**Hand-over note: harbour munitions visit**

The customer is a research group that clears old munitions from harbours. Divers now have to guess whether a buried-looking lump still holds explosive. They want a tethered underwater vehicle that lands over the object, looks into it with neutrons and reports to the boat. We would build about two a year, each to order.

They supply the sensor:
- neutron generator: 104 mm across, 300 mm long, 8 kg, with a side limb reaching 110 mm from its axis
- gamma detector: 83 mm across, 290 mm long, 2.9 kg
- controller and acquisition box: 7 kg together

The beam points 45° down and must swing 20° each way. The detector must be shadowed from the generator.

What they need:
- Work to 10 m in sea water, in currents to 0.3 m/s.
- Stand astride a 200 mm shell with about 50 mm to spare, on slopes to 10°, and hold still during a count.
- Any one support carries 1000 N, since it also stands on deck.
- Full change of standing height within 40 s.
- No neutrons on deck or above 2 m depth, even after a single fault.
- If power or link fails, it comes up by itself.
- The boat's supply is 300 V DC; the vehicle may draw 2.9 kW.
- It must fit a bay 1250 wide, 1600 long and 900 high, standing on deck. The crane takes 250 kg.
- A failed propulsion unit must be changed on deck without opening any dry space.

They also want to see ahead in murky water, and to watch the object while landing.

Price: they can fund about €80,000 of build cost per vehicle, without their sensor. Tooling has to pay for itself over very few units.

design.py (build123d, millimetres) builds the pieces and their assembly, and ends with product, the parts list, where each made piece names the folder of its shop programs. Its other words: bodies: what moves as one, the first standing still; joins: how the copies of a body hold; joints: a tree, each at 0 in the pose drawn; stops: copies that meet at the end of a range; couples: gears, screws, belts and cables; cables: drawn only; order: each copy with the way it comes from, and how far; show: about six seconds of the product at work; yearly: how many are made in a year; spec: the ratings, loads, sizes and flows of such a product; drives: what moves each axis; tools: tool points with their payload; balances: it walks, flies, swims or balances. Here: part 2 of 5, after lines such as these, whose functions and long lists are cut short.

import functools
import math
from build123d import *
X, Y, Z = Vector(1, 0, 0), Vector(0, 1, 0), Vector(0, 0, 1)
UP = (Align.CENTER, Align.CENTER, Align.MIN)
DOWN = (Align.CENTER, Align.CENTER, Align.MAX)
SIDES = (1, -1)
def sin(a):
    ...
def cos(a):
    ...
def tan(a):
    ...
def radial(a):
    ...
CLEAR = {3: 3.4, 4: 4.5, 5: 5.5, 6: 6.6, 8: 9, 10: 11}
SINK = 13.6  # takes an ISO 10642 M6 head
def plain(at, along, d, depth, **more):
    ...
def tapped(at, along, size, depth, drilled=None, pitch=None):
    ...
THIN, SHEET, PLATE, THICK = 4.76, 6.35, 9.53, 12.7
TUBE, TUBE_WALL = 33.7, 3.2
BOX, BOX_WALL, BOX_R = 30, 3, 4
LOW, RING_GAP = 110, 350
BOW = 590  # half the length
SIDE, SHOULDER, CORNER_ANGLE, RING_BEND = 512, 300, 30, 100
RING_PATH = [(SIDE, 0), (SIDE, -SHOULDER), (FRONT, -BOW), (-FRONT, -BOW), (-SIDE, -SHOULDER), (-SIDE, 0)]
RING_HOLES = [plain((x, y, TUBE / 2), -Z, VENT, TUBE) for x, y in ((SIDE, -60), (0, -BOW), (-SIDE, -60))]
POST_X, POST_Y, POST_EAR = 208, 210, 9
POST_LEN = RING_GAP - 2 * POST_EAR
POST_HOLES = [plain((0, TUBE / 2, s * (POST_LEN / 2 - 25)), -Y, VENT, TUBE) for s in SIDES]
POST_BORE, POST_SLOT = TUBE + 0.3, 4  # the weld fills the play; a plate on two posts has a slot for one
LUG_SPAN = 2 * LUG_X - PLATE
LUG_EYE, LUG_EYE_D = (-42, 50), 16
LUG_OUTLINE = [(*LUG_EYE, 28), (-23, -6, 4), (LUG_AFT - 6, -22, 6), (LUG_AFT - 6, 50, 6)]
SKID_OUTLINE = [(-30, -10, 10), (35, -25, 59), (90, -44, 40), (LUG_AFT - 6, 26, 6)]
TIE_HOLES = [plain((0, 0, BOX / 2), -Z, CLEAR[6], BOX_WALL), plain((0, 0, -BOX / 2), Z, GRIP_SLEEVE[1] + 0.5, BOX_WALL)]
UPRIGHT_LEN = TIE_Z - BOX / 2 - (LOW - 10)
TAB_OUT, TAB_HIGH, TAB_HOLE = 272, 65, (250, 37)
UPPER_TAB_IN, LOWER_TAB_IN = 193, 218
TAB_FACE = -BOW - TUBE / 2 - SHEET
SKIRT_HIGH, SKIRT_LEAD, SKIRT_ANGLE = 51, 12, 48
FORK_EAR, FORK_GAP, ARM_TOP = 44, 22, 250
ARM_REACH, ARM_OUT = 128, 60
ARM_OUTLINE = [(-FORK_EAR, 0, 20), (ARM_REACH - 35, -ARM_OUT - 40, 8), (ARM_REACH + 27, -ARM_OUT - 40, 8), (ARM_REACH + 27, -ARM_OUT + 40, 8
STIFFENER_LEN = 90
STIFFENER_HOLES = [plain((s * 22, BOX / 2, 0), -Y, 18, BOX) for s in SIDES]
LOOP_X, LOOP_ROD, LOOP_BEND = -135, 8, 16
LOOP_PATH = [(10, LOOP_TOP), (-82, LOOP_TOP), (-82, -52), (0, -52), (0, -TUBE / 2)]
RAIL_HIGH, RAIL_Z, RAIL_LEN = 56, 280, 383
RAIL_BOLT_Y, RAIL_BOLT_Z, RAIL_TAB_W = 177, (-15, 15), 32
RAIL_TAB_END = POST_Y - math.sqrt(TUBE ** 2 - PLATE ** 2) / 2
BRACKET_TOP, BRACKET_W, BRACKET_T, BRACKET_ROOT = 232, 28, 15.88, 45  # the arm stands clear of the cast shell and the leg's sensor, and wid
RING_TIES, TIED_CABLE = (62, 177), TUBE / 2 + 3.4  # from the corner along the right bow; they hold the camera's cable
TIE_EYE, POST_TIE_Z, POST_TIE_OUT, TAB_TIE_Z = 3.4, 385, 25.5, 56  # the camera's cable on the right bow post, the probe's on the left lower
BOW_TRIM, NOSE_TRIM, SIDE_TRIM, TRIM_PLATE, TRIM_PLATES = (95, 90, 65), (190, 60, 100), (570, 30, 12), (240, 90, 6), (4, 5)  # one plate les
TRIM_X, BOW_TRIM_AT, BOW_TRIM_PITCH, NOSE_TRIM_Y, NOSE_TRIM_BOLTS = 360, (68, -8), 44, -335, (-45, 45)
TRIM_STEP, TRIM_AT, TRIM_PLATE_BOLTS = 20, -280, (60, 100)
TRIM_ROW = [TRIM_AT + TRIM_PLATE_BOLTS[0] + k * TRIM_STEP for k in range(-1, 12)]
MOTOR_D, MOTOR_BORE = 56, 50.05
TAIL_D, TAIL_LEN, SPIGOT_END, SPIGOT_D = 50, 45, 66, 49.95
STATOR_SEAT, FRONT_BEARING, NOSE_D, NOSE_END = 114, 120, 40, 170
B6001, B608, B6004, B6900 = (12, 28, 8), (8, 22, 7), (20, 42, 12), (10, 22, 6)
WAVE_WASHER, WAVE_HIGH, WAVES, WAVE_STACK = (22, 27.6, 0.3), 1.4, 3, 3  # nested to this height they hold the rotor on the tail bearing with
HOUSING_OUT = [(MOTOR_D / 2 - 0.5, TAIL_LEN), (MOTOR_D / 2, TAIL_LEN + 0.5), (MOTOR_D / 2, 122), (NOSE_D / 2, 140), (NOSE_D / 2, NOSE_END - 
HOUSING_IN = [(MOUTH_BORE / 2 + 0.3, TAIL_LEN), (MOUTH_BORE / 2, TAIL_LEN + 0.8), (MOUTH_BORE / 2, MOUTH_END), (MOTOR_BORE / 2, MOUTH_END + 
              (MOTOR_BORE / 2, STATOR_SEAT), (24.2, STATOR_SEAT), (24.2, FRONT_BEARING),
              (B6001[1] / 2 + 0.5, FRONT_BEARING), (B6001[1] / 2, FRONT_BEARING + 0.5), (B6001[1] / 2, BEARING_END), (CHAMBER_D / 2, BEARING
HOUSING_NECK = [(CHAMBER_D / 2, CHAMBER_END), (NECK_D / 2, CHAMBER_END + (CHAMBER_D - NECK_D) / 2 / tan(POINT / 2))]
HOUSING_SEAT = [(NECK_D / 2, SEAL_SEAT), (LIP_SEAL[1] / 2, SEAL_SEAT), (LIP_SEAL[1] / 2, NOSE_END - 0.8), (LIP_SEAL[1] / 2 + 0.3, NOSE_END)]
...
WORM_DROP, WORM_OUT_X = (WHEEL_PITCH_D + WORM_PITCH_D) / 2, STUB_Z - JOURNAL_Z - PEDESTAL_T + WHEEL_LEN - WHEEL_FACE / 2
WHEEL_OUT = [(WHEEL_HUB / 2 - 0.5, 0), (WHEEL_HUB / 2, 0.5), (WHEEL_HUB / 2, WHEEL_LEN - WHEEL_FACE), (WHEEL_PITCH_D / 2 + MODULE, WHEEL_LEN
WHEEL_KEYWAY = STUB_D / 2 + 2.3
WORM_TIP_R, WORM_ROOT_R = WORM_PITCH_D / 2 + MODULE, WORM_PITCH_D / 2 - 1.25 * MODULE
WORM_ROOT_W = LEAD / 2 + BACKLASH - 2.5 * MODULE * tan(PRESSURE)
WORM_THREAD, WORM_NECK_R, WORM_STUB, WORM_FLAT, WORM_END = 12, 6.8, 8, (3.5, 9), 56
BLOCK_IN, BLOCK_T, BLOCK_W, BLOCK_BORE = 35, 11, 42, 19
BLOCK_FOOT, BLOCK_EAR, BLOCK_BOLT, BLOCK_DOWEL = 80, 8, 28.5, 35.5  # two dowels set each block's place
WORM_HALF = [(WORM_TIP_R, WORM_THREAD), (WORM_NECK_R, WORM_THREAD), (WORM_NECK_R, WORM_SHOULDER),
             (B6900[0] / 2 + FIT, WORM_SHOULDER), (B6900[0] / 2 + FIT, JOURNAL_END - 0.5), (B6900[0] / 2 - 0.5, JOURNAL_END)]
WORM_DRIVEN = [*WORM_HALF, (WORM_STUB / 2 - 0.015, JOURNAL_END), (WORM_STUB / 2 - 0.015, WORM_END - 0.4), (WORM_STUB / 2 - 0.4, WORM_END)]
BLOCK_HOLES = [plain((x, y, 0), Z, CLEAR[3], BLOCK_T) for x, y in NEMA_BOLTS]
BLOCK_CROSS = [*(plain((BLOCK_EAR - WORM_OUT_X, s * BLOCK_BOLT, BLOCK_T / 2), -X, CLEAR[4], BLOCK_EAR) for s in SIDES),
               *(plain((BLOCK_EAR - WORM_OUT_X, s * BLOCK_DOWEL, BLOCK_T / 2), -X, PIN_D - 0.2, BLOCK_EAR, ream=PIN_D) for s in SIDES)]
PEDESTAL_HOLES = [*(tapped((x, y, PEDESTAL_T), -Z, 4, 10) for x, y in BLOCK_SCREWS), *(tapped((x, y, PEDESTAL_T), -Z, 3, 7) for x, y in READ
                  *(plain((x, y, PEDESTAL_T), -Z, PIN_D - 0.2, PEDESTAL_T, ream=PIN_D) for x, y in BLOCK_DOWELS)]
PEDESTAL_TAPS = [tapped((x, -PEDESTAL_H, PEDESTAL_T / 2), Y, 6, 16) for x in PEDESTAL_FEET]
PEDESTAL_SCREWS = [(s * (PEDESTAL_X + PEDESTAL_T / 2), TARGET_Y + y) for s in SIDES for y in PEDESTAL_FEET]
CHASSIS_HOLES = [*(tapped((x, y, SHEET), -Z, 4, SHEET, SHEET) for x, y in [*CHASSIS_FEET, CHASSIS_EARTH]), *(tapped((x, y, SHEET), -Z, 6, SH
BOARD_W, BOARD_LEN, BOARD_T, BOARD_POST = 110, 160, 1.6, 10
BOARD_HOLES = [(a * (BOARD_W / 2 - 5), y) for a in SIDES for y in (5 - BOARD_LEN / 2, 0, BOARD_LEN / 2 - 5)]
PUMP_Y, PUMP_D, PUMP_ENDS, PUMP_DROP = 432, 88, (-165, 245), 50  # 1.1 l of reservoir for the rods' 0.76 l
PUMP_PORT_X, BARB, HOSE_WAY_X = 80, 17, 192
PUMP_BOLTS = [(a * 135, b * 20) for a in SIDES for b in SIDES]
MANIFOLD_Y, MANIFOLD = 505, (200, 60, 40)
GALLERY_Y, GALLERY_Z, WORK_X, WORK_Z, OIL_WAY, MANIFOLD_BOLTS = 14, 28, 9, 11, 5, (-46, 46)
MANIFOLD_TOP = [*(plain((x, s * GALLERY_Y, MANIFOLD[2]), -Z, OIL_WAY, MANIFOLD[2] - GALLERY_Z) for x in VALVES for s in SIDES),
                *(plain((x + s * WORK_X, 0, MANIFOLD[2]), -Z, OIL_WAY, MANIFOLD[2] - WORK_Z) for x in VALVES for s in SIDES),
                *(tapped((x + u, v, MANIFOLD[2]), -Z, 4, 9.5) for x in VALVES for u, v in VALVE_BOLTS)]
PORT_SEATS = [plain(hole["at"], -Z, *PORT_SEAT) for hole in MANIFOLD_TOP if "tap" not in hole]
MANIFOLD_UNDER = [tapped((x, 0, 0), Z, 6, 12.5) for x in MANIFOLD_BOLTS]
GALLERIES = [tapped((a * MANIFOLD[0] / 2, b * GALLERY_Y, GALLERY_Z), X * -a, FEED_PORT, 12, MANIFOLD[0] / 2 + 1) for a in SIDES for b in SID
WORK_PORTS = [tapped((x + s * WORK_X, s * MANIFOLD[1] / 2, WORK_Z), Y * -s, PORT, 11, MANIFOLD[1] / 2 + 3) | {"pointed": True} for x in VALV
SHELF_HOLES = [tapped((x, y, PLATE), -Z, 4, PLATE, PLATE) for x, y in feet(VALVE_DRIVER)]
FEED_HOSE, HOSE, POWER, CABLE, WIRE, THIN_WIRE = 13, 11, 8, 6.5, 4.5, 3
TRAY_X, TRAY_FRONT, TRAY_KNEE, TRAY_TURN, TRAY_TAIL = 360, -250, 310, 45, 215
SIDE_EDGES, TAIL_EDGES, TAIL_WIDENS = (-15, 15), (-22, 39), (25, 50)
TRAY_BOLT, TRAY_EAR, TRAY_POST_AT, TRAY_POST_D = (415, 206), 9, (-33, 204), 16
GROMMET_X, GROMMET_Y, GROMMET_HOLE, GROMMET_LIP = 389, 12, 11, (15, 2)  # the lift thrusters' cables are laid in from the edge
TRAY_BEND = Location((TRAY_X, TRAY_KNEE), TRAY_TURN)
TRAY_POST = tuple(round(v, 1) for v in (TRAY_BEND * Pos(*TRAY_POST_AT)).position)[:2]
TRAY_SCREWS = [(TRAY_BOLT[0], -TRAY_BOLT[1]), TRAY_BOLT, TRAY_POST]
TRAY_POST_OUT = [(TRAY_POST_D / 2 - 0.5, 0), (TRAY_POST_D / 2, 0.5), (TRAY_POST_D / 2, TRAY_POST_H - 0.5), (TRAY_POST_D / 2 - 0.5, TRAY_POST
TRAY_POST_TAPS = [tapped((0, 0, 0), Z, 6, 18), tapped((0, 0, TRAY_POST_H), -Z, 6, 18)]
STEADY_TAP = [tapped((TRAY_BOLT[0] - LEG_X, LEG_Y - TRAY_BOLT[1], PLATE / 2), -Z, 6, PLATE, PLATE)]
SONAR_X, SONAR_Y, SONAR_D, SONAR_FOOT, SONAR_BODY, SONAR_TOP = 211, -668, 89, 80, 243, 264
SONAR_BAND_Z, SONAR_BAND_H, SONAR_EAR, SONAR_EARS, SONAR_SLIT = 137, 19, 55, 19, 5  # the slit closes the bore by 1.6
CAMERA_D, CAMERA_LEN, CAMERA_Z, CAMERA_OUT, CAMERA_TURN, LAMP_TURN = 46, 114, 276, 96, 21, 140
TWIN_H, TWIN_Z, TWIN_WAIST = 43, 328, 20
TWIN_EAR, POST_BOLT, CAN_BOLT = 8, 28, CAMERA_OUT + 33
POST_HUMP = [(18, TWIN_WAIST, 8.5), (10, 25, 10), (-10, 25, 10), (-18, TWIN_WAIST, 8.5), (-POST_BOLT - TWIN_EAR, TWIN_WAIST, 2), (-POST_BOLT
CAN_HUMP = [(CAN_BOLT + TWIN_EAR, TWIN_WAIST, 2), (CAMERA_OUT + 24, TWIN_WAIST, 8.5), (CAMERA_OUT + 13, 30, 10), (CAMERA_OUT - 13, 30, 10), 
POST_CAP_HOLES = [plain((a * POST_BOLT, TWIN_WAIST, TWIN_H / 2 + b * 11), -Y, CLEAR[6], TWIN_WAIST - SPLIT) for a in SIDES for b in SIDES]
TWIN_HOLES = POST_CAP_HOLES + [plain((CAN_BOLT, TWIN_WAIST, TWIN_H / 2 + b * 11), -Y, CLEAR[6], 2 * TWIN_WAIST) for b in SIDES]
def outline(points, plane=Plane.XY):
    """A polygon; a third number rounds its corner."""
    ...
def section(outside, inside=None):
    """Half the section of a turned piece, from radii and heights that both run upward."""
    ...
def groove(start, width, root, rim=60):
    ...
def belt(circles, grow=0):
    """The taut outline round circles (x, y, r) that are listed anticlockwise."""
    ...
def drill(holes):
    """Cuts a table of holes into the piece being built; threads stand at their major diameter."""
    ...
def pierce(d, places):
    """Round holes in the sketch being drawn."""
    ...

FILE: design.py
# ================================================================ Frame
def make_ring_half():
    with BuildPart() as ring:
        with BuildLine() as path:
            FilletPolyline(*RING_PATH, radius=RING_BEND)
        with BuildSketch(Plane((SIDE, 0, 0), z_dir=-Y)):
            Circle(TUBE / 2)
            Circle(TUBE / 2 - TUBE_WALL, mode=Mode.SUBTRACT)
        sweep(path=path.wire())
        drill(RING_HOLES)
    return ring.part


def make_post():
    with BuildPart() as post:
        Cylinder(TUBE / 2, POST_LEN)
        Cylinder(TUBE / 2 - TUBE_WALL, POST_LEN, mode=Mode.SUBTRACT)
        with BuildSketch(Plane.YZ):
            with Locations((0, RING_GAP / 2), (0, -RING_GAP / 2)):
                Circle(TUBE / 2)
        extrude(amount=TUBE, both=True, mode=Mode.SUBTRACT)
        drill(POST_HOLES)
    return post.part


def ring_plate(circles, mouth, holes):
    """A plate that straddles the ring; x runs aft from the tube's centre, and the notch opens to y = mouth."""
    with BuildPart() as plate:
        with BuildSketch():
            add(belt(circles))
            with Locations((0, mouth / 2)):
                SlotCenterToCenter(abs(mouth), POST_BORE, rotation=90, mode=Mode.SUBTRACT)
            for d, places in holes:
                pierce(d, places)
        extrude(amount=PLATE)
    return plate.part


def make_lifting_lug():
    return ring_plate(LUG_OUTLINE, -40, [(LUG_EYE_D, [LUG_EYE]), (CLEAR[8], [(61, 41)])])


def make_skid():
    return ring_plate(SKID_OUTLINE, 40, [(CLEAR[8], [(BOW_TRIM_AT[0] + s * BOW_TRIM_PITCH / 2, BOW_TRIM_AT[1]) for s in SIDES])])


def box_tube(length, holes=()):
    with BuildPart() as tube:
        with BuildSketch(Plane.YZ):
            RectangleRounded(BOX, BOX, BOX_R)
            RectangleRounded(BOX - 2 * BOX_WALL, BOX - 2 * BOX_WALL, BOX_R - BOX_WALL, mode=Mode.SUBTRACT)
        extrude(amount=length / 2, both=True)
        drill(holes)
    return tube.part


def make_lug_tie():
    return box_tube(LUG_SPAN, TIE_HOLES)


def make_upright():
    return box_tube(UPRIGHT_LEN)


def make_arm_stiffener():
    """Open at both ends, so that it floods and drains."""
    return box_tube(STIFFENER_LEN, STIFFENER_HOLES)


def tab(inner):
    with BuildPart() as plate:
        with BuildSketch():
            with Locations(((inner + TAB_OUT) / 2 - TAB_HOLE[0], TAB_HIGH / 2 - 2)):
                RectangleRounded(TAB_OUT - inner, TAB_HIGH + 4, 3)
            pierce(CLEAR[8], [(0, TAB_HOLE[1])])
        extrude(amount=SHEET / 2, both=True)
    return plate.part


def make_upper_tab():
    return tab(UPPER_TAB_IN)


def make_lower_tab():
    return tab(LOWER_TAB_IN)


def make_corner_skirt():
    """Rolled to the ring's bend; it shields the camera or the lamp."""
    with BuildPart() as skirt:
        with BuildSketch():
            with BuildLine():
                Line((-SKIRT_LEAD, 0), (0, 0))
                CenterArc((0, RING_BEND), RING_BEND, -90, SKIRT_ANGLE)
            trace(line_width=THIN)
        extrude(amount=SKIRT_HIGH / 2, both=True)
    return skirt.part


def make_fork_plate():
    with BuildPart() as plate:
        with BuildSketch():
            add(belt([(-28, 0, 20), (0, 0, 27), (FORK_EAR, 0, 20), (0, 0, 27)]))
            pierce(POST_BORE, [(0, 0)])
            pierce(CLEAR[8], [(FORK_EAR, 0)])
        extrude(amount=PLATE)
    return plate.part


def make_thruster_arm():
    with BuildPart() as arm:
        with BuildSketch():
            add(belt(ARM_OUTLINE))
            pierce(POST_BORE, [(0, 0)])
            pierce(CLEAR[8], [(-FORK_EAR, 0)])
            pierce(CLEAR[6], [(ARM_REACH + along, across - ARM_OUT) for across, along in SADDLE_BOLTS])
        extrude(amount=PLATE)
    return arm.part


def make_stern_shelf():
    # Carries the hydraulic unit and the three after thrusters
    wing, ear, nose, arm = SURGE_X + 50, POST_X + 30, PUMP_Y - 36, POST_X - ARM_REACH
    waist, stern = MANIFOLD_Y + 45, BOW + ARM_OUT + 50
    fore = [(170, nose, 10), (ear, SURGE_Y - 30, 20), (wing, SURGE_Y - 30, 10), (wing, SURGE_Y + 30, 10), (ear, SURGE_Y + 45, 20), (ear, BOW + 30, 25)]
    with BuildPart() as shelf:
        with BuildSketch():
            add(outline([*fore, (arm + 35, stern, 10), (arm - 30, stern, 10), (arm - 30, waist, 15), (60 - POST_X, waist, 15), (30 - POST_X, BOW + 30, 15), *((-x, y, r) for x, y, r in fore[::-1])]))
            pierce(POST_BORE, [(POST_X, BOW)])
            with Locations((-POST_X, BOW)):
                SlotCenterToCenter(POST_SLOT, POST_BORE, mode=Mode.SUBTRACT)
            pierce(CLEAR[6], [(s * SURGE_X + across, SURGE_Y + along) for s in SIDES for across, along in SADDLE_BOLTS])
            pierce(CLEAR[6], [(arm + along, BOW + ARM_OUT + across) for across, along in SADDLE_BOLTS])
            pierce(CLEAR[6], [*((x, PUMP_Y + y) for x, y in PUMP_BOLTS), *((x, MANIFOLD_Y) for x in MANIFOLD_BOLTS), *((s * TRAY_POST[0], TRAY_POST[1]) for s in SIDES)])
            pierce(40, [(s * HOSE_WAY_X, MANIFOLD_Y) for s in SIDES])
        extrude(amount=PLATE)
        drill(SHELF_HOLES)
    return shelf.part


def make_hose_tray():
    # Lies on two leg steadies and a post, and comes off before the hull is lifted out; one piece serves both sides, turned over
    def edge(k):
        side, tail = SIDE_EDGES[k], TAIL_EDGES[k]
        corners = [(side, side * -tan(TRAY_TURN / 2), 20), (side, TAIL_WIDENS[0], 10), (tail, TAIL_WIDENS[1], 10), (tail, TRAY_TAIL, 2)]
        return [(TRAY_X + side, TRAY_FRONT, 5), *((*tuple((TRAY_BEND * Pos(x, y)).position)[:2], r) for x, y, r in corners)]

    with BuildPart() as tray:
        with BuildSketch():
            add(outline(edge(1) + edge(0)[::-1]))
            for s in SIDES:
                add(belt([(TRAY_X, s * TRAY_BOLT[1], SIDE_EDGES[1] - 1), (TRAY_BOLT[0], s * TRAY_BOLT[1], TRAY_EAR)]))
            add(belt([(*TRAY_POST, TRAY_EAR), (*tuple((TRAY_BEND * Pos(0, TRAY_POST_AT[1])).position)[:2], TRAY_EAR)]))
            with Locations((GROMMET_X - GROMMET_Y, 0)):
                RectangleRounded(4 * GROMMET_Y, 4 * GROMMET_Y, 5)
            with Locations(*[(GROMMET_X, s * GROMMET_Y) for s in SIDES]):
                Circle(GROMMET_HOLE / 2, mode=Mode.SUBTRACT)
                Rectangle(2 * GROMMET_Y, CABLE + 0.5, align=(Align.MIN, Align.CENTER), mode=Mode.SUBTRACT)
            pierce(CLEAR[6], TRAY_SCREWS)
        extrude(amount=THIN / 2, both=True)
    return tray.part


def make_tray_post():
    with BuildPart() as post:
        revolve(section(TRAY_POST_OUT))
        drill(TRAY_POST_TAPS)
    return post.part


def make_thruster_rail():
    # Between the side posts; it unbolts and comes out sideways with its two lift thrusters
    with BuildPart() as rail:
        with BuildSketch():
            RectangleRounded(RAIL_LEN, RAIL_HIGH, 3)
            pierce(CLEAR[8], [(s * RAIL_BOLT_Y, z) for s in SIDES for z in RAIL_BOLT_Z])
            pierce(CLEAR[6], [(0, 8), *((s * LIFT_Y + across, along) for s in SIDES for across, along in SADDLE_BOLTS)])
        extrude(amount=PLATE / 2, both=True)
    return rail.part


def make_rail_tab():
    """Drilled after welding, through the rail."""
    with BuildPart() as plate:
        with BuildSketch():
            end = RAIL_TAB_END - RAIL_BOLT_Y
            add(outline([(end - RAIL_TAB_W, -RAIL_HIGH / 2, 3), (end, -RAIL_HIGH / 2), (end, RAIL_HIGH / 2), (end - RAIL_TAB_W, RAIL_HIGH / 2, 3)]))
            pierce(CLEAR[8], [(0, z) for z in RAIL_BOLT_Z])
        extrude(amount=PLATE / 2, both=True)
    return plate.part


def hull_bracket(mount):
    """Its hole is drilled after welding, from the hull's template."""
    with BuildPart() as bracket:
        with BuildSketch():
            root, eye = (-BRACKET_ROOT, 0, BRACKET_W / 2), (0, 0, 26)
            add(belt([(mount - SIDE, 0, BRACKET_W / 2), root]))
            add(belt([root, eye, (24, 0, 12), eye]))
            pierce(POST_BORE, [(0, 0)])
            pierce(CLEAR[8], [(mount - SIDE, 0)])
        extrude(amount=BRACKET_T)
    return bracket.part


def make_bow_bracket():
    return hull_bracket(BOW_MOUNT)


def make_stern_bracket():
    return hull_bracket(STERN_MOUNT)


def make_leg_deck():
    """Its screw holes are drilled after welding, from a jig that is piloted in the guide bush's hole."""
    inner = TRIM_X - LEG_X
    with BuildPart() as deck:
        with BuildSketch():
            add(outline([*LEG_SEAM, (-20, LEG_SEAM[2][1], 15), (inner - 22, -22, 10), (inner - 22, 22, 10), (-45, 42, 15), (30, 42, 10)]))
            pierce(BUSH_NOSE[0] + 0.4, [(0, 0)])
        extrude(amount=PLATE / 2, both=True)
        drill(DECK_HOLES)
    return deck.part


def make_leg_steady():
    """Drilled after welding, through the collar of a dummy leg that is bolted to the deck; so the collar lies where the leg stands."""
    end = COLLAR_BOLT + 15
    with BuildPart() as steady:
        with BuildSketch():
            add(outline([*LEG_SEAM, (-18, LEG_SEAM[2][1], 15), (-49, -46, 15), (-49, 40, 15), (-44, end, 10), (18, end, 10)]))
            RectangleRounded(LEG_OD + 2 * LEG_FLOAT, LEG_OD + 2 * (STRIP_T + LEG_FLOAT), 22, mode=Mode.SUBTRACT)
        extrude(amount=PLATE / 2, both=True)
        drill(STEADY_HOLES + STEADY_TAP)
    return steady.part


def make_tow_loop():
    with BuildPart() as loop:
        with BuildLine() as path:
            FilletPolyline(*LOOP_PATH, radius=LOOP_BEND)
        with BuildSketch(Plane(LOOP_PATH[0], z_dir=-X)):
            Circle(LOOP_ROD / 2)
        sweep(path=path.wire())
    return loop.part


SIDE_TRIM_HOLES = [tapped((x, 0, SIDE_TRIM[2] / 2), -Z, d, SIDE_TRIM[2], SIDE_TRIM[2]) for d, row in ((10, (-LEG_Y, LEG_Y)), (8, TRIM_ROW)) for x in row]
TRIM_PLATE_HOLES = [plain((x, 0, TRIM_PLATE[2] / 2), -Z, CLEAR[8], TRIM_PLATE[2]) for x in TRIM_PLATE_BOLTS]
BOW_TRIM_HOLES = [tapped((BOW_TRIM[0] / 2, s * BOW_TRIM_PITCH / 2, 0), -X, 8, 18) for s in SIDES]
NOSE_TRIM_HOLES = [tapped((x, 0, -NOSE_TRIM[2] / 2), Z, 8, 21) for x in NOSE_TRIM_BOLTS]


def trim_bar(sizes, holes):
    with BuildPart() as bar:
        Box(*sizes)
        drill(holes)
    return bar.part


def make_side_trim():
    """Between two leg decks; the stack of trim plates hangs anywhere along its row of holes."""
    return trim_bar(SIDE_TRIM, SIDE_TRIM_HOLES)


def make_trim_plate():
    return trim_bar(TRIM_PLATE, TRIM_PLATE_HOLES)


def make_bow_trim():
    """Each hangs on one skid."""
    return trim_bar(BOW_TRIM, BOW_TRIM_HOLES)


def make_nose_trim():
    return trim_bar(NOSE_TRIM, NOSE_TRIM_HOLES)


# ================================================================ Thrusters
def make_motor_housing():
    with BuildPart() as housing:
        revolve(section(HOUSING_OUT, HOUSING_IN + HOUSING_NECK + HOUSING_SEAT))
        drill(HOUSING_HOLES)
    return housing.part


def make_tail_cap():
    with BuildPart() as cap:
        revolve(section(TAIL_OUT, [(0, 0), (0, TAIL_FLOOR), (TAIL_ROOM / 2, TAIL_FLOOR), *TAIL_IN]))
        revolve(groove(*TAIL_GROOVE), mode=Mode.SUBTRACT)
        with Locations((0, GLAND_FLAT + 5, GLAND_Z)):
            Box(TAIL_D, 10, GLAND_FLAT_W, mode=Mode.SUBTRACT)
        drill(TAIL_GLAND + TAIL_HOLES)
    return cap.part


def make_bearing_disc():
    with BuildPart() as disc:
        revolve(section(DISC_OUT, [(0, 0), (0, DISC_FLOOR), (DISC_BORE / 2, DISC_FLOOR), *DISC_IN]))
        drill(DISC_HOLES + DISC_PIN_HOLE)
    return disc.part


def make_socket_pad():
    """Foam, tight in the tail cap; it keeps the cable's two sockets facing the mouth."""
    with BuildPart() as pad:
        with BuildSketch():
            Circle(TAIL_ROOM / 2 + 0.5)
            for a, d in zip(LEAD_WAYS, (PHASE_PLUG, HALL_PLUG)):
                pierce(d - 0.5, [radial(a) * SOCKET_WAY])
        extrude(amount=SOCKET_PAD)
    return pad.part


def make_motor_shaft():
    with BuildPart() as shaft:
        revolve(section(SHAFT_OUT))
        revolve(groove(*SHAFT_RELIEF), mode=Mode.SUBTRACT)
        drill(SHAFT_HOLES)
    return shaft.part


def nozzle_section():
    with BuildSketch(Plane.XZ) as sketch:
        with BuildLine():
            ThreePointArc((NOZZLE_R, INLET + 5), (NOZZLE_R - 2.8, SEAM_Z - 4), (60, EXIT))
            Polyline((60, EXIT), (THROAT_R + 1, EXIT), (THROAT_R, EXIT - 15), (THROAT_R, INLET + 36))
            TangentArc((THROAT_R, INLET + 36), (NOZZLE_R - 7, INLET + 2), tangent=(0, -1))
            ThreePointArc((NOZZLE_R - 7, INLET + 2), (NOZZLE_R - 2.5, INLET + 0.4), (NOZZLE_R, INLET + 5))
        make_face()
    return sketch.sketch


def make_nozzle():
    with BuildPart() as nozzle:
        revolve(nozzle_section())
        revolve(groove(SEAM_Z, 1, 2 * NOZZLE_R - 8.5, NOZZLE_R + 5), mode=Mode.SUBTRACT)
        with BuildSketch(Plane.XZ):  # one groove along the outside
            Polygon((-NOZZLE_R + 4, SEAM_Z - 8), (-59, EXIT), (-NOZZLE_R - 5, EXIT), (-NOZZLE_R - 5, SEAM_Z - 8), align=None)
        extrude(amount=1.2, both=True, mode=Mode.SUBTRACT)
        sleeve, bore = NOSE_D / 2 + 3, NOSE_D / 2 + 0.15
        revolve(section([(sleeve - 1, 141), (sleeve, 143), (sleeve, NOSE_END), (sleeve - 2, NOSE_END + 2.5)], [(bore + 0.5, 141), (bore, 142), (bore, NOSE_END), (9, NOSE_END), (9, NOSE_END + 2.5)]))
        for a in STRUTS:
            with BuildSketch(Plane(radial(a) * (sleeve - 2) + Z * STRUT_Z, x_dir=Z, z_dir=radial(a))):
                add(belt([(0, 0, 4.2), (15, 0, 1)]))
            extrude(amount=STRUT_SEAT - sleeve + 1)
        drill([plain(radial(a) * (NOZZLE_R + 1) + Z * STRUT_Z, -radial(a), d, depth) for a in STRUTS for d, depth in ((CLEAR[4], NOZZLE_R - 16), (7.8, NOZZLE_R + 1 - STRUT_SEAT))])
    return nozzle.part


def blade_section(chord, thick):
    """A lens with two fine edges, since a thruster works both ways."""
    with BuildSketch() as lens:
        with BuildLine():
            for s in SIDES:
                ThreePointArc((s * chord / 2, s * BLADE_EDGE / 2), (0, s * thick / 2), (-s * chord / 2, s * BLADE_EDGE / 2))
                Line((-s * chord / 2, s * BLADE_EDGE / 2), (-s * chord / 2, -s * BLADE_EDGE / 2))
        make_face()
    return lens.sketch


def propeller(hand):
    with BuildPart() as blade:
        for r, chord, thick in BLADE_ROWS:
            with BuildSketch(Plane.YZ.offset(r)):
                with Locations((0, BLADE_Z)):
                    add(blade_section(chord, thick), rotation=hand * math.degrees(math.atan(PROP_PITCH / (2 * math.pi * r))))
        loft()
        Cylinder(PROP_R, EXIT, align=UP, mode=Mode.INTERSECT)
    with BuildPart() as screw:
        revolve(section([(19, HUB_Z), (19, BLADE_Z + 9, 20), (7, HUB_END)], [(HUB_BORE / 2 + 0.05, HUB_Z), (HUB_BORE / 2 + 0.05, HUB_END)]))
        with PolarLocations(0, BLADES):
            add(blade.part)
        with Locations((0, 0, HUB_Z)):  # the drive pin's slot
            Box(PIN_LEN + 1, PIN_D + 0.2, PIN_Z - HUB_Z + PIN_D, align=UP, mode=Mode.SUBTRACT)
    return screw.part


def make_right_propeller():
    return propeller(1)


def make_left_propeller():
    return propeller(-1)


def make_saddle():
    with BuildPart() as saddle:
        with BuildSketch():
            add(outline([(-SADDLE_W / 2, -SADDLE_HIGH, 2), (SADDLE_W / 2, -SADDLE_HIGH, 2), (SADDLE_W / 2, -SPLIT, 2), (-SADDLE_W / 2, -SPLIT, 2)]))
            pierce(MOTOR_D, [(0, 0)])
        extrude(amount=SADDLE_LEN)
        drill(SADDLE_HOLES)
    return saddle.part


def make_saddle_cap():
    with BuildPart() as cap:
        with BuildSketch():
            half = [(SADDLE_W / 2, SPLIT, 2), (SADDLE_W / 2, CAP_EAR, 2), (28, CAP_EAR, 8.5), (15, CAP_CROWN, 12)]
            add(outline([*half, *((-p[0], *p[1:]) for p in half[::-1])]))
            pierce(MOTOR_D, [(0, 0)])
        extrude(amount=SADDLE_LEN)
        drill(CAP_HOLES)
    return cap.part


# ================================================================ Legs
def make_leg_tube():
    with BuildPart() as tube:
        revolve(section([(LEG_OD / 2, 0), (LEG_OD / 2, LEG_TUBE)], LEG_TUBE_IN))
    return tube.part


def spanner_flats(z):
    with Locations(*[(0, s * (FLATS + 5) / 2, z) for s in SIDES]):
        Box(ROD, 5, FLATS_LEN, align=UP, mode=Mode.SUBTRACT)


def leg_end_block(high, inside, holes):
    with BuildPart() as end:
        revolve(section(leg_end(high), inside))
        revolve(groove(*leg_end_groove(high)), mode=Mode.SUBTRACT)
        Box(SQUARE, SQUARE, high + LEG_SPIGOT, align=UP, mode=Mode.INTERSECT)
        drill(holes)
    return end.part


def make_leg_gland():
    return leg_end_block(GLAND_H, GLAND_IN + GLAND_ROOM, GLAND_HOLES + GLAND_PORT)


def make_leg_cap():
    return leg_end_block(CAP_H, [(0, 0), (0, CAP_FLOOR), (OIL_ROOM / 2, CAP_FLOOR), (OIL_ROOM / 2, CAP_H + LEG_SPIGOT)], LEG_CAP_HOLES + LEG_CAP_PORT)


def make_guide_bush():
    with BuildPart() as bush:
        revolve(section(BUSH_OUT, BUSH_IN))
        with Locations((0, 0, WIPER_Z)):
            Cylinder(U_CUP[1] / 2, U_CUP[2], align=UP, mode=Mode.SUBTRACT)
    return bush.part


def make_leg_rod():
    with BuildPart() as rod:
        revolve(section(ROD_OUT))
        revolve(groove(*ROD_RELIEF), mode=Mode.SUBTRACT)
        spanner_flats(ROD_END)
        drill(ROD_HOLES)
    return rod.part


def make_piston():
    with BuildPart() as piston:
        revolve(section(PISTON_OUT))
        for sizes in (GUIDE_GROOVE, SEAL_GROOVE, MAGNET_GROOVE):
            revolve(groove(*sizes), mode=Mode.SUBTRACT)
        Cylinder(ROD / 2, ROD_PILOT, align=UP, mode=Mode.SUBTRACT)
        drill(PISTON_HOLES + PISTON_PINS)
    return piston.part


def make_foot():
    with BuildPart() as foot:
        revolve(section(FOOT_OUT))
        revolve(groove(*FOOT_RELIEF), mode=Mode.SUBTRACT)
        spanner_flats(FOOT_H - FLATS_LEN)
    return foot.part


def make_tie_rod():
    with BuildPart() as rod:
        revolve(section(TIE_OUT))
    return rod.part


def make_leg_collar():
    t = TIE_PITCH / 2
    with BuildPart() as collar:
        with BuildSketch():
            add(belt([(t, -t, 10), (t + 3, 0, 8), (t, t, 10), (0, COLLAR_BOLT, 9), (-t, t, 10), (-t - 3, 0, 8), (-t, -t, 10), (0, -COLLAR_BOLT, 9)]))
            pierce(LEG_OD + 0.3, [(0, 0)])
            for a in (45, 135):
                SlotCenterToCenter(TIE_PITCH * math.sqrt(2), TIE_D + 0.5, rotation=a, mode=Mode.SUBTRACT)
            with Locations((0, LEG_OD / 2)):
                Rectangle(STRIP_W + 2, 2 * STRIP_T + 2, mode=Mode.SUBTRACT)
            pierce(CLEAR[6], [(0, s * COLLAR_BOLT) for s in SIDES])
        extrude(amount=COLLAR_H)
    return collar.part


# ================================================================ Hull
def body_plan(grow):
    return belt([*HULL_ROUNDS, *((-x, y, r) for x, y, r in HULL_ROUNDS[::-1])], grow)


def snout_plan(grow):
    w, front, r = SNOUT_W / 2 + grow, -SNOUT_FRONT - grow, SNOUT_R + grow
    return outline([(-w, front, r), (w, front, r), (w, grow, r), (-w, grow, r)])


def plinth_plan(grow):
    w, length, r = PLINTH_W / 2 + grow, PLINTH_LEN / 2 + grow, PLINTH_R + grow
    return outline([(-w, -length, r), (w, -length, r), (w, length, r), (-w, length, r)])


def hull_plan(grow, blend=0):
    """The hull's outline at the joint, grown all round; blend rounds the two creases beside the snout."""
    with BuildSketch() as plan:
        add([body_plan(grow), snout_plan(grow)])
        if blend:
            fillet(plan.vertices().filter_by(lambda v: abs(v.Y + HULL_FRONT + grow) < 0.01 and abs(v.X) < HULL_W / 2 - BOW_R - 1), blend)
    return plan.sketch


def hatch_plan(grow):
    with BuildSketch() as plan:
        RectangleRounded(HATCH_W + 2 * grow, HATCH_LEN + 2 * grow, HATCH_R + grow)
    return plan.sketch


@functools.cache
def hull_form(less):
    """Half the hull as one solid, smaller all round by less: the body, the snout and the hatch's plinth."""
    with BuildPart() as form:
        for plan, high, edge in ((body_plan, HULL_HIGH, HULL_EDGE), (snout_plan, SNOUT_HIGH, SNOUT_EDGE), (plinth_plan, PLINTH_HIGH, PLINTH_EDGE)):
            with BuildPart() as lobe:
                extrude(plan(-less), high - less, dir=Z, taper=DRAFT)
                fillet(lobe.edges().group_by(Axis.Z)[-1], edge - less)
    return form.part


def hull_screw_places():
    """Evenly round the flange, the same on both sides."""
    line = hull_plan(BOLT_LINE, CREASE).wire()
    bow = line.param_at_point((0, -SNOUT_FRONT - BOLT_LINE, 0))
    return [(round(p.X, 1), round(p.Y, 1)) for p in (line @ ((bow + k / HULL_SCREWS) % 1) for k in range(HULL_SCREWS))]


HULL_BOLTS = hull_screw_places()
MOUNT_HOLES = [plain((x, y, 0), Z, CLEAR[8], MOUNT_T) for x, y in MOUNTS]
MOUNT_FACES = [plain((x, y, FLANGE_T), -Z, *SPOT_FACE) for x, y in MOUNTS]
UPPER_SHELL_HOLES = MOUNT_HOLES + SEAT_HOLES + [plain((x, y, FLANGE_T), -Z, CLEAR[6], FLANGE_T, countersink=SINK) for x, y in HULL_BOLTS]
LOWER_SHELL_HOLES = MOUNT_HOLES + SEAT_HOLES + SEAT_PILLARS + [tapped((x, y, 0), Z, 6, FLANGE_T, FLANGE_T) for x, y in HULL_BOLTS]

@functools.cache
def shell_outside():
    with BuildPart() as outside:
        add(hull_form(0))
        extrude(hull_plan(FLANGE, CREASE), FLANGE_T, dir=Z, taper=DRAFT)
        with BuildSketch(Plane.XY.offset(PLINTH_HIGH)):
            add(hatch_plan(SEAT_RIM + (SEAT_TOP - PLINTH_HIGH) * tan(DRAFT)))
        extrude(amount=SEAT_TOP - PLINTH_HIGH, taper=DRAFT)
        for z in (FLANGE_T, PLINTH_HIGH):
            fillet(outside.faces().filter_by(Axis.Z).filter_by_position(Axis.Z, z - 0.1, z + 0.1)[0].inner_wires()[0].edges(), CAST_R)
    return outside.part


@functools.cache
def shell_inside():
    """The room in a shell; its ceiling is the seat's underside, so the wall thickens toward the seat."""
    with BuildPart() as inside:
        add(hull_form(HULL_WALL))
        split(bisect_by=Plane.XY.offset(CEILING), keep=Keep.BOTTOM)
    return inside.part


def cord_line(grow):
    return hull_plan(JOINT_LINE + grow, 2 * CREASE - grow)


def shell(holes, liner):
    with BuildPart() as half:
        add(shell_outside())
        add(shell_inside(), mode=Mode.SUBTRACT)
        extrude(hatch_plan(0), SEAT_TOP, dir=Z, mode=Mode.SUBTRACT)
        with BuildSketch(Plane.XY.offset(SEAT_TOP)):
            add(hatch_plan(HATCH_SEAL + HATCH_GROOVE[0] / 2))
            add(hatch_plan(HATCH_SEAL - HATCH_GROOVE[0] / 2), mode=Mode.SUBTRACT)
        extrude(amount=liner - HATCH_GROOVE[1], mode=Mode.SUBTRACT)
        drill(MOUNT_FACES + PILLAR_FACES + holes)
    return half.part


def make_upper_shell():
    return shell(UPPER_SHELL_HOLES, 0)


def make_lower_shell():
    with BuildPart() as half:
        add(shell(LOWER_SHELL_HOLES, LINER_T))
        with BuildSketch():
            add(cord_line(JOINT_GROOVE[0] / 2))
            add(cord_line(-JOINT_GROOVE[0] / 2), mode=Mode.SUBTRACT)
        extrude(amount=JOINT_GROOVE[1], mode=Mode.SUBTRACT)
    return half.part


def make_window_liner():
    with BuildPart() as liner:
        with BuildSketch():
            add(hatch_plan(SEAT_RIM))
            add(hatch_plan(HATCH_SEAL + HATCH_GROOVE[0] / 2), mode=Mode.SUBTRACT)
            pierce(CLEAR[6], HATCH_BOLTS)
        extrude(amount=LINER_T)
    return liner.part


def make_inner_liner():
    with BuildPart() as liner:
        with BuildSketch():
            add(hatch_plan(HATCH_SEAL - HATCH_GROOVE[0] / 2))
            add(hatch_plan(0), mode=Mode.SUBTRACT)
        extrude(amount=LINER_T)
    return liner.part


def make_window():
    with BuildPart() as window:
        with BuildSketch():
            add(hatch_plan(SEAT_RIM))
            pierce(WINDOW_BUSH[1] + 0.2, HATCH_BOLTS)
        extrude(amount=WINDOW_T)
    return window.part


def make_window_ring():
    with BuildPart() as ring:
        with BuildSketch():
            add(hatch_plan(SEAT_RIM))
            add(hatch_plan(0), mode=Mode.SUBTRACT)
        extrude(amount=SHEET)
        drill(WINDOW_RING_HOLES)
    return ring.part


def make_connector_lid():
    with BuildPart() as lid:
        extrude(hatch_plan(SEAT_RIM), THICK)
        drill(LID_HOLES + LID_UNDER)
    return lid.part


def hood_plan(grow):
    half = [(HOOD_TIP / 2, -HOOD_FRONT), (HOOD_W / 2, -HOOD_KNEE), (HOOD_W / 2, HOOD_AFT)]
    with BuildSketch() as plan:
        Polygon(*half, *((-x, y) for x, y in half[::-1]), align=None)
        if grow:
            offset(amount=grow, kind=Kind.INTERSECTION)
    return plan.sketch


def hood_brim():
    with BuildSketch() as brim:
        add(hood_plan(HOOD_BRIM))
        fillet(vertices(), HOOD_EDGE + HOOD_BRIM)
    return brim.sketch


def hood_form(less):
    slope = Plane((0, -HOOD_FRONT, HOOD_CHIN), z_dir=(0, -sin(HOOD_SLOPE), cos(HOOD_SLOPE)))
    with BuildPart() as form:
        extrude(hood_plan(-less), HOOD_HIGH - less, dir=Z, taper=HOOD_DRAFT)
        split(bisect_by=slope.offset(-less), keep=Keep.BOTTOM)
        fillet(form.edges().filter_by(lambda e: e.center().Z > 1), HOOD_EDGE - less)
    return form.part


HOOD_BRIM_HOLES = [plain((x, y, HOOD_WALL), -Z, CLEAR[4], HOOD_WALL) for x, y in HOOD_SCREWS]


def make_hood():
    with BuildPart() as hood:
        extrude(hood_brim(), HOOD_WALL, dir=Z)
        add(hood_form(0))
        add(hood_form(HOOD_WALL), mode=Mode.SUBTRACT)
        with BuildSketch():
            for x, y, wide, long in ARCHES:
                with Locations((x, y)):
                    Rectangle(wide, long)
        extrude(amount=ARCH_HIGH, mode=Mode.SUBTRACT)
        drill(HOOD_HOLES + HOOD_BRIM_HOLES)
    return hood.part


def make_hull_pad():
    with BuildPart() as pad:
        revolve(section(PAD_OUT, [(PAD_BORE / 2, 0), (PAD_BORE / 2, PAD_H)]))
    return pad.part


# ================================================================ Sensor
def make_chassis():
    with BuildPart() as chassis:
        with BuildSketch():
            add(outline([*CHASSIS_HALF, *((-x, y, r) for x, y, r in CHASSIS_HALF[::-1])]))
            with Locations((0, NOSE_TRIM_Y + NOSE_TRIM[1] / 2)):
                RectangleRounded(NOSE_TRIM[0], 2 * NOSE_TRIM[1], 12)
            RectangleRounded(*WELL, 20, mode=Mode.SUBTRACT)
            pierce(CLEAR[8], [(x, NOSE_TRIM_Y) for x in NOSE_TRIM_BOLTS])
            pierce(CLEAR[6], PILLARS + PEDESTAL_SCREWS)
        extrude(amount=SHEET)
        drill(CHASSIS_HOLES)
    return chassis.part


def make_hull_column():
    with BuildPart() as column:
        revolve(section(COLUMN_OUT))
        revolve(groove(*COLUMN_RELIEF), mode=Mode.SUBTRACT)
        drill(COLUMN_TAP + COLUMN_HOLES)
    return column.part


def make_shield():
    with BuildPart() as shield:
        extrude(outline(SHIELD_OUTLINE), SHIELD_W, dir=Z)
        drill(SHIELD_HOLES)
    return shield.part


def clamp_half(corners, holes):
    """z = 0 is the face behind the ledge."""
    with BuildPart() as half:
        extrude(outline([*corners, *((-p[0], *p[1:]) for p in corners[::-1])]), CLAMP_H, dir=Z)
        drill([plain((0, 0, 0), Z, LEDGE_D, CLAMP_H), plain((0, 0, LEDGE_T), Z, CLAMP_BORE, CLAMP_H), *holes])
    return half.part


def make_detector_saddle():
    return clamp_half([(CLAMP_W / 2, -DETECTOR_GAP, 2), (CLAMP_W / 2, 0, 2)], CLAMP_FACES + CLAMP_FEET + CLAMP_TAPS)


def make_detector_cap():
    return clamp_half([(CLAMP_W / 2, 0, 2), (CLAMP_W / 2, CLAMP_EAR, 2), (43, CLAMP_EAR, 8.5), (21, CLAMP_BORE / 2 + CLAMP_WALL, 20)], CLAMP_CAP_HOLES)


def make_detector_cushion():
    with BuildPart() as cushion:
        with BuildSketch():
            Circle(CLAMP_BORE / 2 - 0.3)
            pierce(LEDGE_D, [(0, 0)])
        extrude(amount=CUSHION_T)
    return cushion.part


CHEEK_HOLES = [*(plain((x, y, THIN), -Z, CLEAR[6], THIN) for x, y in CHEEK_BOLTS), *(plain((0, y - CHEEK_Y, SHIELD_BOLT_Z - FLOOR), X, CLEAR[10], THIN) for y in SHIELD_BOLTS)]


def make_shield_cheek():
    with BuildPart() as cheek:
        extrude(outline([(0, 0, CHEEK_BEND + THIN), (CHEEK_FOOT, 0), (CHEEK_FOOT, THIN), (THIN, THIN, CHEEK_BEND), (THIN, CHEEK_HIGH), (0, CHEEK_HIGH)], Plane.XZ), CHEEK_LEN / 2, both=True)
        drill(CHEEK_HOLES)
    return cheek.part


def stop_slot():
    with BuildSketch() as slot:
        with BuildLine(mode=Mode.PRIVATE) as arc:
            CenterArc((0, 0), STOP_R, 90 - TILT, 2 * TILT)
        SlotArc(arc.edge(), STOP_SLOT)
    return slot.sketch


def make_pedestal():
    """z = 0 is the face toward the generator; the stop pin runs in the slot."""
    with BuildPart() as pedestal:
        w = PEDESTAL_W / 2
        extrude(outline([(-w, -PEDESTAL_H), (w, -PEDESTAL_H), (w, PEDESTAL_TOP, 30), (-w, PEDESTAL_TOP, 30)]), PEDESTAL_T, dir=Z)
        Cylinder(PEDESTAL_BORE / 2, PEDESTAL_T, align=UP, mode=Mode.SUBTRACT)
        Cylinder(B6004[1] / 2, B6004[2], align=UP, mode=Mode.SUBTRACT)
        Cone(B6004[1] / 2 + 0.5, B6004[1] / 2, 0.5, align=UP, mode=Mode.SUBTRACT)
        extrude(stop_slot(), STOP_DEPTH, dir=Z, mode=Mode.SUBTRACT)
        drill(PEDESTAL_HOLES + PEDESTAL_TAPS)
    return pedestal.part


def make_trunnion():
    with BuildPart() as trunnion:
        revolve(section(TRUNNION_OUT))
        with BuildSketch(Plane((STUB_D / 2 - KEY_DEPTH, 0, KEY_Z), x_dir=Z, z_dir=X)):  # DIN 6885 keyway
            SlotOverall(KEY_LEN, KEY_W)
        extrude(amount=KEY_W, mode=Mode.SUBTRACT)
        drill(TRUNNION_HOLES + TRUNNION_TAP)
    return trunnion.part


def wheel_section():
    """Involute teeth; one stands on +x."""
    pitch, transverse = WHEEL_PITCH_D / 2, math.atan(tan(PRESSURE) / cos(LEAD_ANGLE))
    base, root, tip = pitch * math.cos(transverse), pitch - 1.25 * MODULE, pitch + MODULE

    def half_tooth(r):
        roll = math.acos(base / r)
        return math.degrees(math.pi / 2 / TEETH - BACKLASH / 2 / pitch + math.tan(transverse) - transverse - math.tan(roll) + roll)

    with BuildSketch() as sketch:
        with BuildLine():
            for k in range(TEETH):
                a = 360 * k / TEETH
                for s in SIDES:
                    ThreePointArc(*(radial(a + s * half_tooth(r)) * r for r in (root, pitch, tip)))
                Line(radial(a - half_tooth(tip)) * tip, radial(a + half_tooth(tip)) * tip)
                Line(radial(a + half_tooth(root)) * root, radial(a + 360 / TEETH - half_tooth(root)) * root)
        make_face()
    return sketch.sketch


def make_worm_wheel():
    twist = math.degrees(WHEEL_FACE * tan(LEAD_ANGLE) / (WHEEL_PITCH_D / 2))
    with BuildPart() as wheel:
        with Locations(Location((0, 0, WHEEL_LEN - WHEEL_FACE), -twist / 2)):
            add(Solid.extrude_linear_with_rotation(wheel_section().face(), (0, 0, 0), (0, 0, WHEEL_FACE), twist))
        revolve(section(WHEEL_OUT[:3]))
        Cylinder(STUB_D / 2, WHEEL_LEN, align=UP, mode=Mode.SUBTRACT)
        with Locations((WHEEL_KEYWAY / 2, 0, 0)):
            Box(WHEEL_KEYWAY, KEY_W, WHEEL_LEN, align=UP, mode=Mode.SUBTRACT)
    return wheel.part


def make_worm():
    """Right-handed, one start; a tooth stands on +y at z = 0."""
    top = WORM_TIP_R + 0.3
    flank = WORM_ROOT_W / 2 + (top - WORM_ROOT_R) * tan(PRESSURE)
    with BuildPart() as turn:
        with BuildLine() as helix:
            Helix(LEAD, LEAD, WORM_ROOT_R)
        sweep(outline([(WORM_ROOT_R, -WORM_ROOT_W / 2), (top, -flank), (top, flank), (WORM_ROOT_R, WORM_ROOT_W / 2)], Plane.XZ), path=helix.line, is_frenet=True)
    with BuildPart() as worm:
        revolve(section([*((r, -z) for r, z in WORM_HALF[::-1]), *WORM_DRIVEN]))
        for k in range(-4, 3):
            with Locations((0, 0, (k + 0.25) * LEAD)):
                add(turn.part, mode=Mode.SUBTRACT)
        with Locations((0, WORM_FLAT[0] + 1, WORM_END)):
            Box(WORM_STUB, 2, WORM_FLAT[1], align=DOWN, mode=Mode.SUBTRACT)
    return worm.part


def make_worm_block():
    """z = 0 is the face toward the worm, with the bearing's seat; the foot at -x lies on the pedestal."""
    ear = BLOCK_EAR - WORM_OUT_X
    half = [(WORM_OUT_X, BLOCK_W / 2), (ear, BLOCK_W / 2, 3.6), (ear, BLOCK_FOOT / 2), (-WORM_OUT_X, BLOCK_FOOT / 2)]
    with BuildPart() as block:
        extrude(outline([*half, *((p[0], -p[1], *p[2:]) for p in half[::-1])]), BLOCK_T, dir=Z)
        Cylinder(BLOCK_BORE / 2, BLOCK_T, align=UP, mode=Mode.SUBTRACT)
        Cylinder(B6900[1] / 2, B6900[2], align=UP, mode=Mode.SUBTRACT)
        Cone(B6900[1] / 2 + 0.5, B6900[1] / 2, 0.5, align=UP, mode=Mode.SUBTRACT)
        drill(BLOCK_HOLES + BLOCK_CROSS)
    return block.part


def circuit_board():
    with BuildPart() as board:
        with BuildSketch():
            Rectangle(BOARD_W, BOARD_LEN)
            pierce(3.2, BOARD_HOLES)
        extrude(amount=BOARD_T)
    return board.part


def make_power_board():
    return circuit_board()


def make_control_board():
    return circuit_board()


# ================================================================ Valve block and outside clamps
def make_valve_block():
    """Pressure runs in the after gallery and return in the forward one; each valve has a port on either side."""
    with BuildPart() as block:
        Box(*MANIFOLD, align=UP)
        drill(GALLERIES + WORK_PORTS + MANIFOLD_TOP + PORT_SEATS + MANIFOLD_UNDER)
    return block.part


def twin_plan():
    step = POST_BOLT + TWIN_EAR + 10
    with BuildSketch() as plan:
        add(outline([*CAN_HUMP, *POST_HUMP, (step, SPLIT, 8.5), (step, -TWIN_WAIST, 8), *((x, -y, r) for x, y, r in CAN_HUMP[::-1])]))
        pierce(TUBE, [(0, 0)])
    return plan.sketch


def make_twin_clamp():
    """Sits on a post, and holds the camera or the lamp in a slit collar."""
    with BuildPart() as clamp:
        extrude(twin_plan(), TWIN_H, dir=Z)
        drill([plain((CAMERA_OUT, 0, 0), Z, CAMERA_D, TWIN_H), *TWIN_HOLES])
        with Locations((CAN_BOLT, 0, 0)):
            Box(2 * (CAN_BOLT - CAMERA_OUT), 2 * SPLIT, TWIN_H, align=UP, mode=Mode.SUBTRACT)
    return clamp.part


def make_post_cap():
    with BuildPart() as cap:
        with BuildSketch():
            add(outline([(POST_BOLT + TWIN_EAR, SPLIT), (POST_BOLT + TWIN_EAR, TWIN_WAIST, 2), *POST_HUMP]))
            pierce(TUBE, [(0, 0)])
        extrude(amount=TWIN_H)
        drill(POST_CAP_HOLES)
    return cap.part


def make_sonar_clamp():
    """A slit band on a cradle, round the sonar's axis; z = 0 is the band's middle."""
    back, edge = TAB_FACE - SONAR_Y, TAB_OUT - SONAR_X
    with BuildPart() as clamp:
        with BuildSketch(Plane.XY.offset(-70)):
            add(outline([(-24, back - 20), (edge - 6, back - 20, 4), (edge + 5, back - 6), (edge + 5, back + 4), (edge + 0.3, back + 4), (edge + 0.3, back), (-24, back, 4)]))
        extrude(amount=105)
        Cylinder(SONAR_D / 2 + 4, SONAR_BAND_H)
        with Locations((SONAR_EAR - 2, 0, 0)):
            Box(18, SONAR_EARS, SONAR_BAND_H)
            Box(30, SONAR_SLIT, SONAR_BAND_H, mode=Mode.SUBTRACT)
        Cylinder(SONAR_D / 2 + 0.2, 150, mode=Mode.SUBTRACT)
        drill([plain((SONAR_EAR, -SONAR_EARS / 2, 0), Y, CLEAR[5], SONAR_EARS), plain((TAB_HOLE[0] - SONAR_X, back, LOW + TAB_HOLE[1] - SONAR_BAND_Z), -Y, 9, 16)])
    return clamp.part


# ================================================================ Bought: fasteners
SOCKET_HEAD = {3: (5.5, 2.5), 4: (7, 3), 5: (8.5, 4), 6: (10, 5), 8: (13, 6)}  # head's diameter and key
BUTTON_HEAD = {3: (5.7, 1.65, 2)}
HEXAGON = {5: (8, 3.5, 4.7), 6: (10, 4, 5.2), 8: (13, 5.3, 6.8), 10: (16, 6.4, 8.4)}  # across flats, bolt's head, nut
THIN_NUT = {12: (18, 6), 16: (24, 8)}  # ISO 4035: across flats, height


def shank(d, length):
    return [(d / 2 - d / 10, -length), (d / 2, d / 10 - length), (d / 2, 0)]


def hexagon(flats, z, high, mode=Mode.ADD):
    with BuildSketch(Plane.XY.offset(z)) as sketch:
        RegularPolygon(flats / 2, 6, major_radius=False)
    extrude(sketch.sketch, high, mode=mode)


@functools.cache
def socket_screw(d, length):
    head, key = SOCKET_HEAD[d]
    with BuildPart() as screw:
        revolve(section([*shank(d, length), (head / 2, 0), (head / 2, 0.9 * d), (0.45 * head, d)]))
        hexagon(key, d, -0.55 * d, Mode.SUBTRACT)
    return screw.part


@functools.cache
def button_screw(d, length):
    head, high, key = BUTTON_HEAD[d]
    with BuildPart() as screw:
        revolve(section([*shank(d, length), (head / 2, 0), (head / 2, 0.15 * high), (0.42 * head, 0.55 * high), (0.26 * head, high)]))
        hexagon(key, high, -0.6 * high, Mode.SUBTRACT)
    return screw.part


@functools.cache
def sunk_screw(length):
    with BuildPart() as screw:
        revolve(section([*shank(6, length)[:2], (3, -3.72), (6.72, 0)]))
        hexagon(4, 0, -2.5, Mode.SUBTRACT)
    return screw.part


@functools.cache
def set_screw(length):
    with BuildPart() as screw:
        revolve(section(shank(4, length)))
        hexagon(2, 0, -2, Mode.SUBTRACT)
    return screw.part


@functools.cache
def bolt(d, length):
    with BuildPart() as screw:
        revolve(section(shank(d, length)))
        hexagon(HEXAGON[d][0], 0, HEXAGON[d][1])
    return screw.part


@functools.cache
def lock_nut(d):
    flats, _, high = HEXAGON[d]
    with BuildPart() as part:
        hexagon(flats, 0, high)
        Cylinder(0.46 * flats, high + 0.3 * d, align=UP)
        Cylinder(d / 2, high + 0.3 * d, align=UP, mode=Mode.SUBTRACT)
    return part.part


def plain_nut(d, flats, high):
    with BuildPart() as part:
        hexagon(flats, 0, high)
        Cylinder(d / 2, high, align=UP, mode=Mode.SUBTRACT)
    return part.part


def make_dome_nut():
    with BuildPart() as part:
        hexagon(10, 0, 4.8)
        revolve(section([(4.75, 4.8), (4.75, 12, 4.5)]))
        Cylinder(3, 7.2, align=UP, mode=Mode.SUBTRACT)
    return part.part


@functools.cache
def sleeve(bore, outside, length):
    with BuildPart() as part:
        Cylinder(outside / 2, length, align=UP)
        Cylinder(bore / 2, length, align=UP, mode=Mode.SUBTRACT)
    return part.part


def make_insert(d):
    with BuildPart() as part:
        Cylinder(d / 2 + 0.5, d + 2, align=DOWN)
        Cylinder(d / 2, d + 2, align=DOWN, mode=Mode.SUBTRACT)
    return part.part


def dowel(d, length):
    with BuildPart() as pin:
        revolve(section([(0.4 * d, 0), (d / 2, d / 10), (d / 2, length - d / 10), (0.4 * d, length)]))
    return pin.part


def make_wave_washer():
    bore, outside, t = WAVE_WASHER
    rims = [Edge.make_spline([radial(a) * d / 2 + Z * (WAVE_HIGH - WAVE_STACK * t) * (1 + cos(WAVES * a)) / 2 for a in range(0, 360, 10)], periodic=True) for d in (bore, outside)]
    with BuildPart() as washer:
        extrude(Face.make_surface_from_curves(*rims), t, dir=Z)
    return washer.part


def ring_terminal(d):
    with BuildPart() as lug:
        with BuildSketch():
            add(belt([(0, 0, d), (d + 3, 0, 1.5)]))
            pierce(d + 0.3, [(0, 0)])
        extrude(amount=LUG_T)
        with Locations(Location((d + 2, 0, 2), (0, 90, 0))):
            Cylinder(2, 10, align=UP)
    return lug.part


def make_key():
    with BuildPart() as key:
        with BuildSketch():
            SlotOverall(KEY_LEN, KEY_W)
        extrude(amount=KEY_W)
    return key.part


def band(circles, thick, wide, lock):
    with BuildPart() as strap:
        with BuildSketch():
            add(belt(circles, thick))
            with Locations(lock):
                Rectangle(7, 5)
            add(belt(circles), mode=Mode.SUBTRACT)
        extrude(amount=wide / 2, both=True)
    return strap.part


def make_leg_band():
    t, tube, y = TIE_PITCH / 2, (0, 0, LEG_OD / 2), LEG_OD / 2 + STRIP_T - 0.5
    rods = [(a * t, b * t, TIE_D / 2) for a, b in ((1, -1), (1, 1), (-1, 1), (-1, -1))]
    return band([rods[0], tube, rods[1], (STRIP_W / 2 - 0.5, y, 0.5), (0.5 - STRIP_W / 2, y, 0.5), rods[2], tube, rods[3], tube], 1.2, 7, (16, -LEG_OD / 2))


def ring_clip(middle, d):
    return band([(0, 0, TUBE / 2), (middle.X, middle.Y, d / 2)], 0.8, 12, (middle.X, middle.Y - d / 2 - 2))


def make_ring_tie():
    return band([(0, 0, TUBE / 2), (TIED_CABLE, 0, TIED_CABLE - TUBE / 2)], 1.2, 5, (-TUBE / 2 - 3, 0))


def make_post_tie():
    """Two loops: one round the post, one round the cable that crosses it."""
    with BuildPart() as tie:
        add(band([(0, 0, TUBE / 2), (0, -TUBE / 2, 0.5)], 1.2, 5, (0, -TUBE / 2 - 3)))
        with Locations(Plane((0, -POST_TIE_OUT, 0), z_dir=X)):
            Cylinder(TIE_EYE + 1.2, 5)
            Cylinder(TIE_EYE, 10, mode=Mode.SUBTRACT)
    return tie.part


def make_tab_tie():
    """Through the tab's hole and over its top edge; x runs aft from the tab's face."""
    low, r = TAB_HOLE[1] + 4.2, 0.05
    return band([(0, low, r), (SHEET, low, r), (SHEET, TAB_HIGH, r), (0, TAB_HIGH, r), (-TIE_EYE, TAB_TIE_Z, TIE_EYE)], 1, 3, (SHEET + 4, TAB_TIE_Z))


def tray_tie(lanes, edges):
    """Round the tray and all that lies on it; y = 0 is the tray's top."""
    lines = [(x, d / 2, d / 2) for x, d in lanes.values()]
    hoses, (inner, outer), r = [line for line in lines if line[2] == HOSE / 2], edges, 0.05
    return band([(inner, -THIN, r), (outer, -THIN, r), hoses[-1], hoses[0], lines[0], (inner, 0, r)], 1.2, 7, (0, -THIN - 2.8))


def make_grommet():
    """Slit, so that it goes round a cable that has its plug on."""
    lip, neck, face = GROMMET_LIP[0] / 2, GROMMET_HOLE / 2, THIN / 2
    half = [(neck, face), (lip, face), (lip, face + GROMMET_LIP[1], 1)]
    with BuildPart() as grommet:
        revolve(section([*((p[0], -p[1], *p[2:]) for p in half[::-1]), *half]))
        Cylinder(CABLE / 2, 3 * THIN, mode=Mode.SUBTRACT)
    return grommet.part
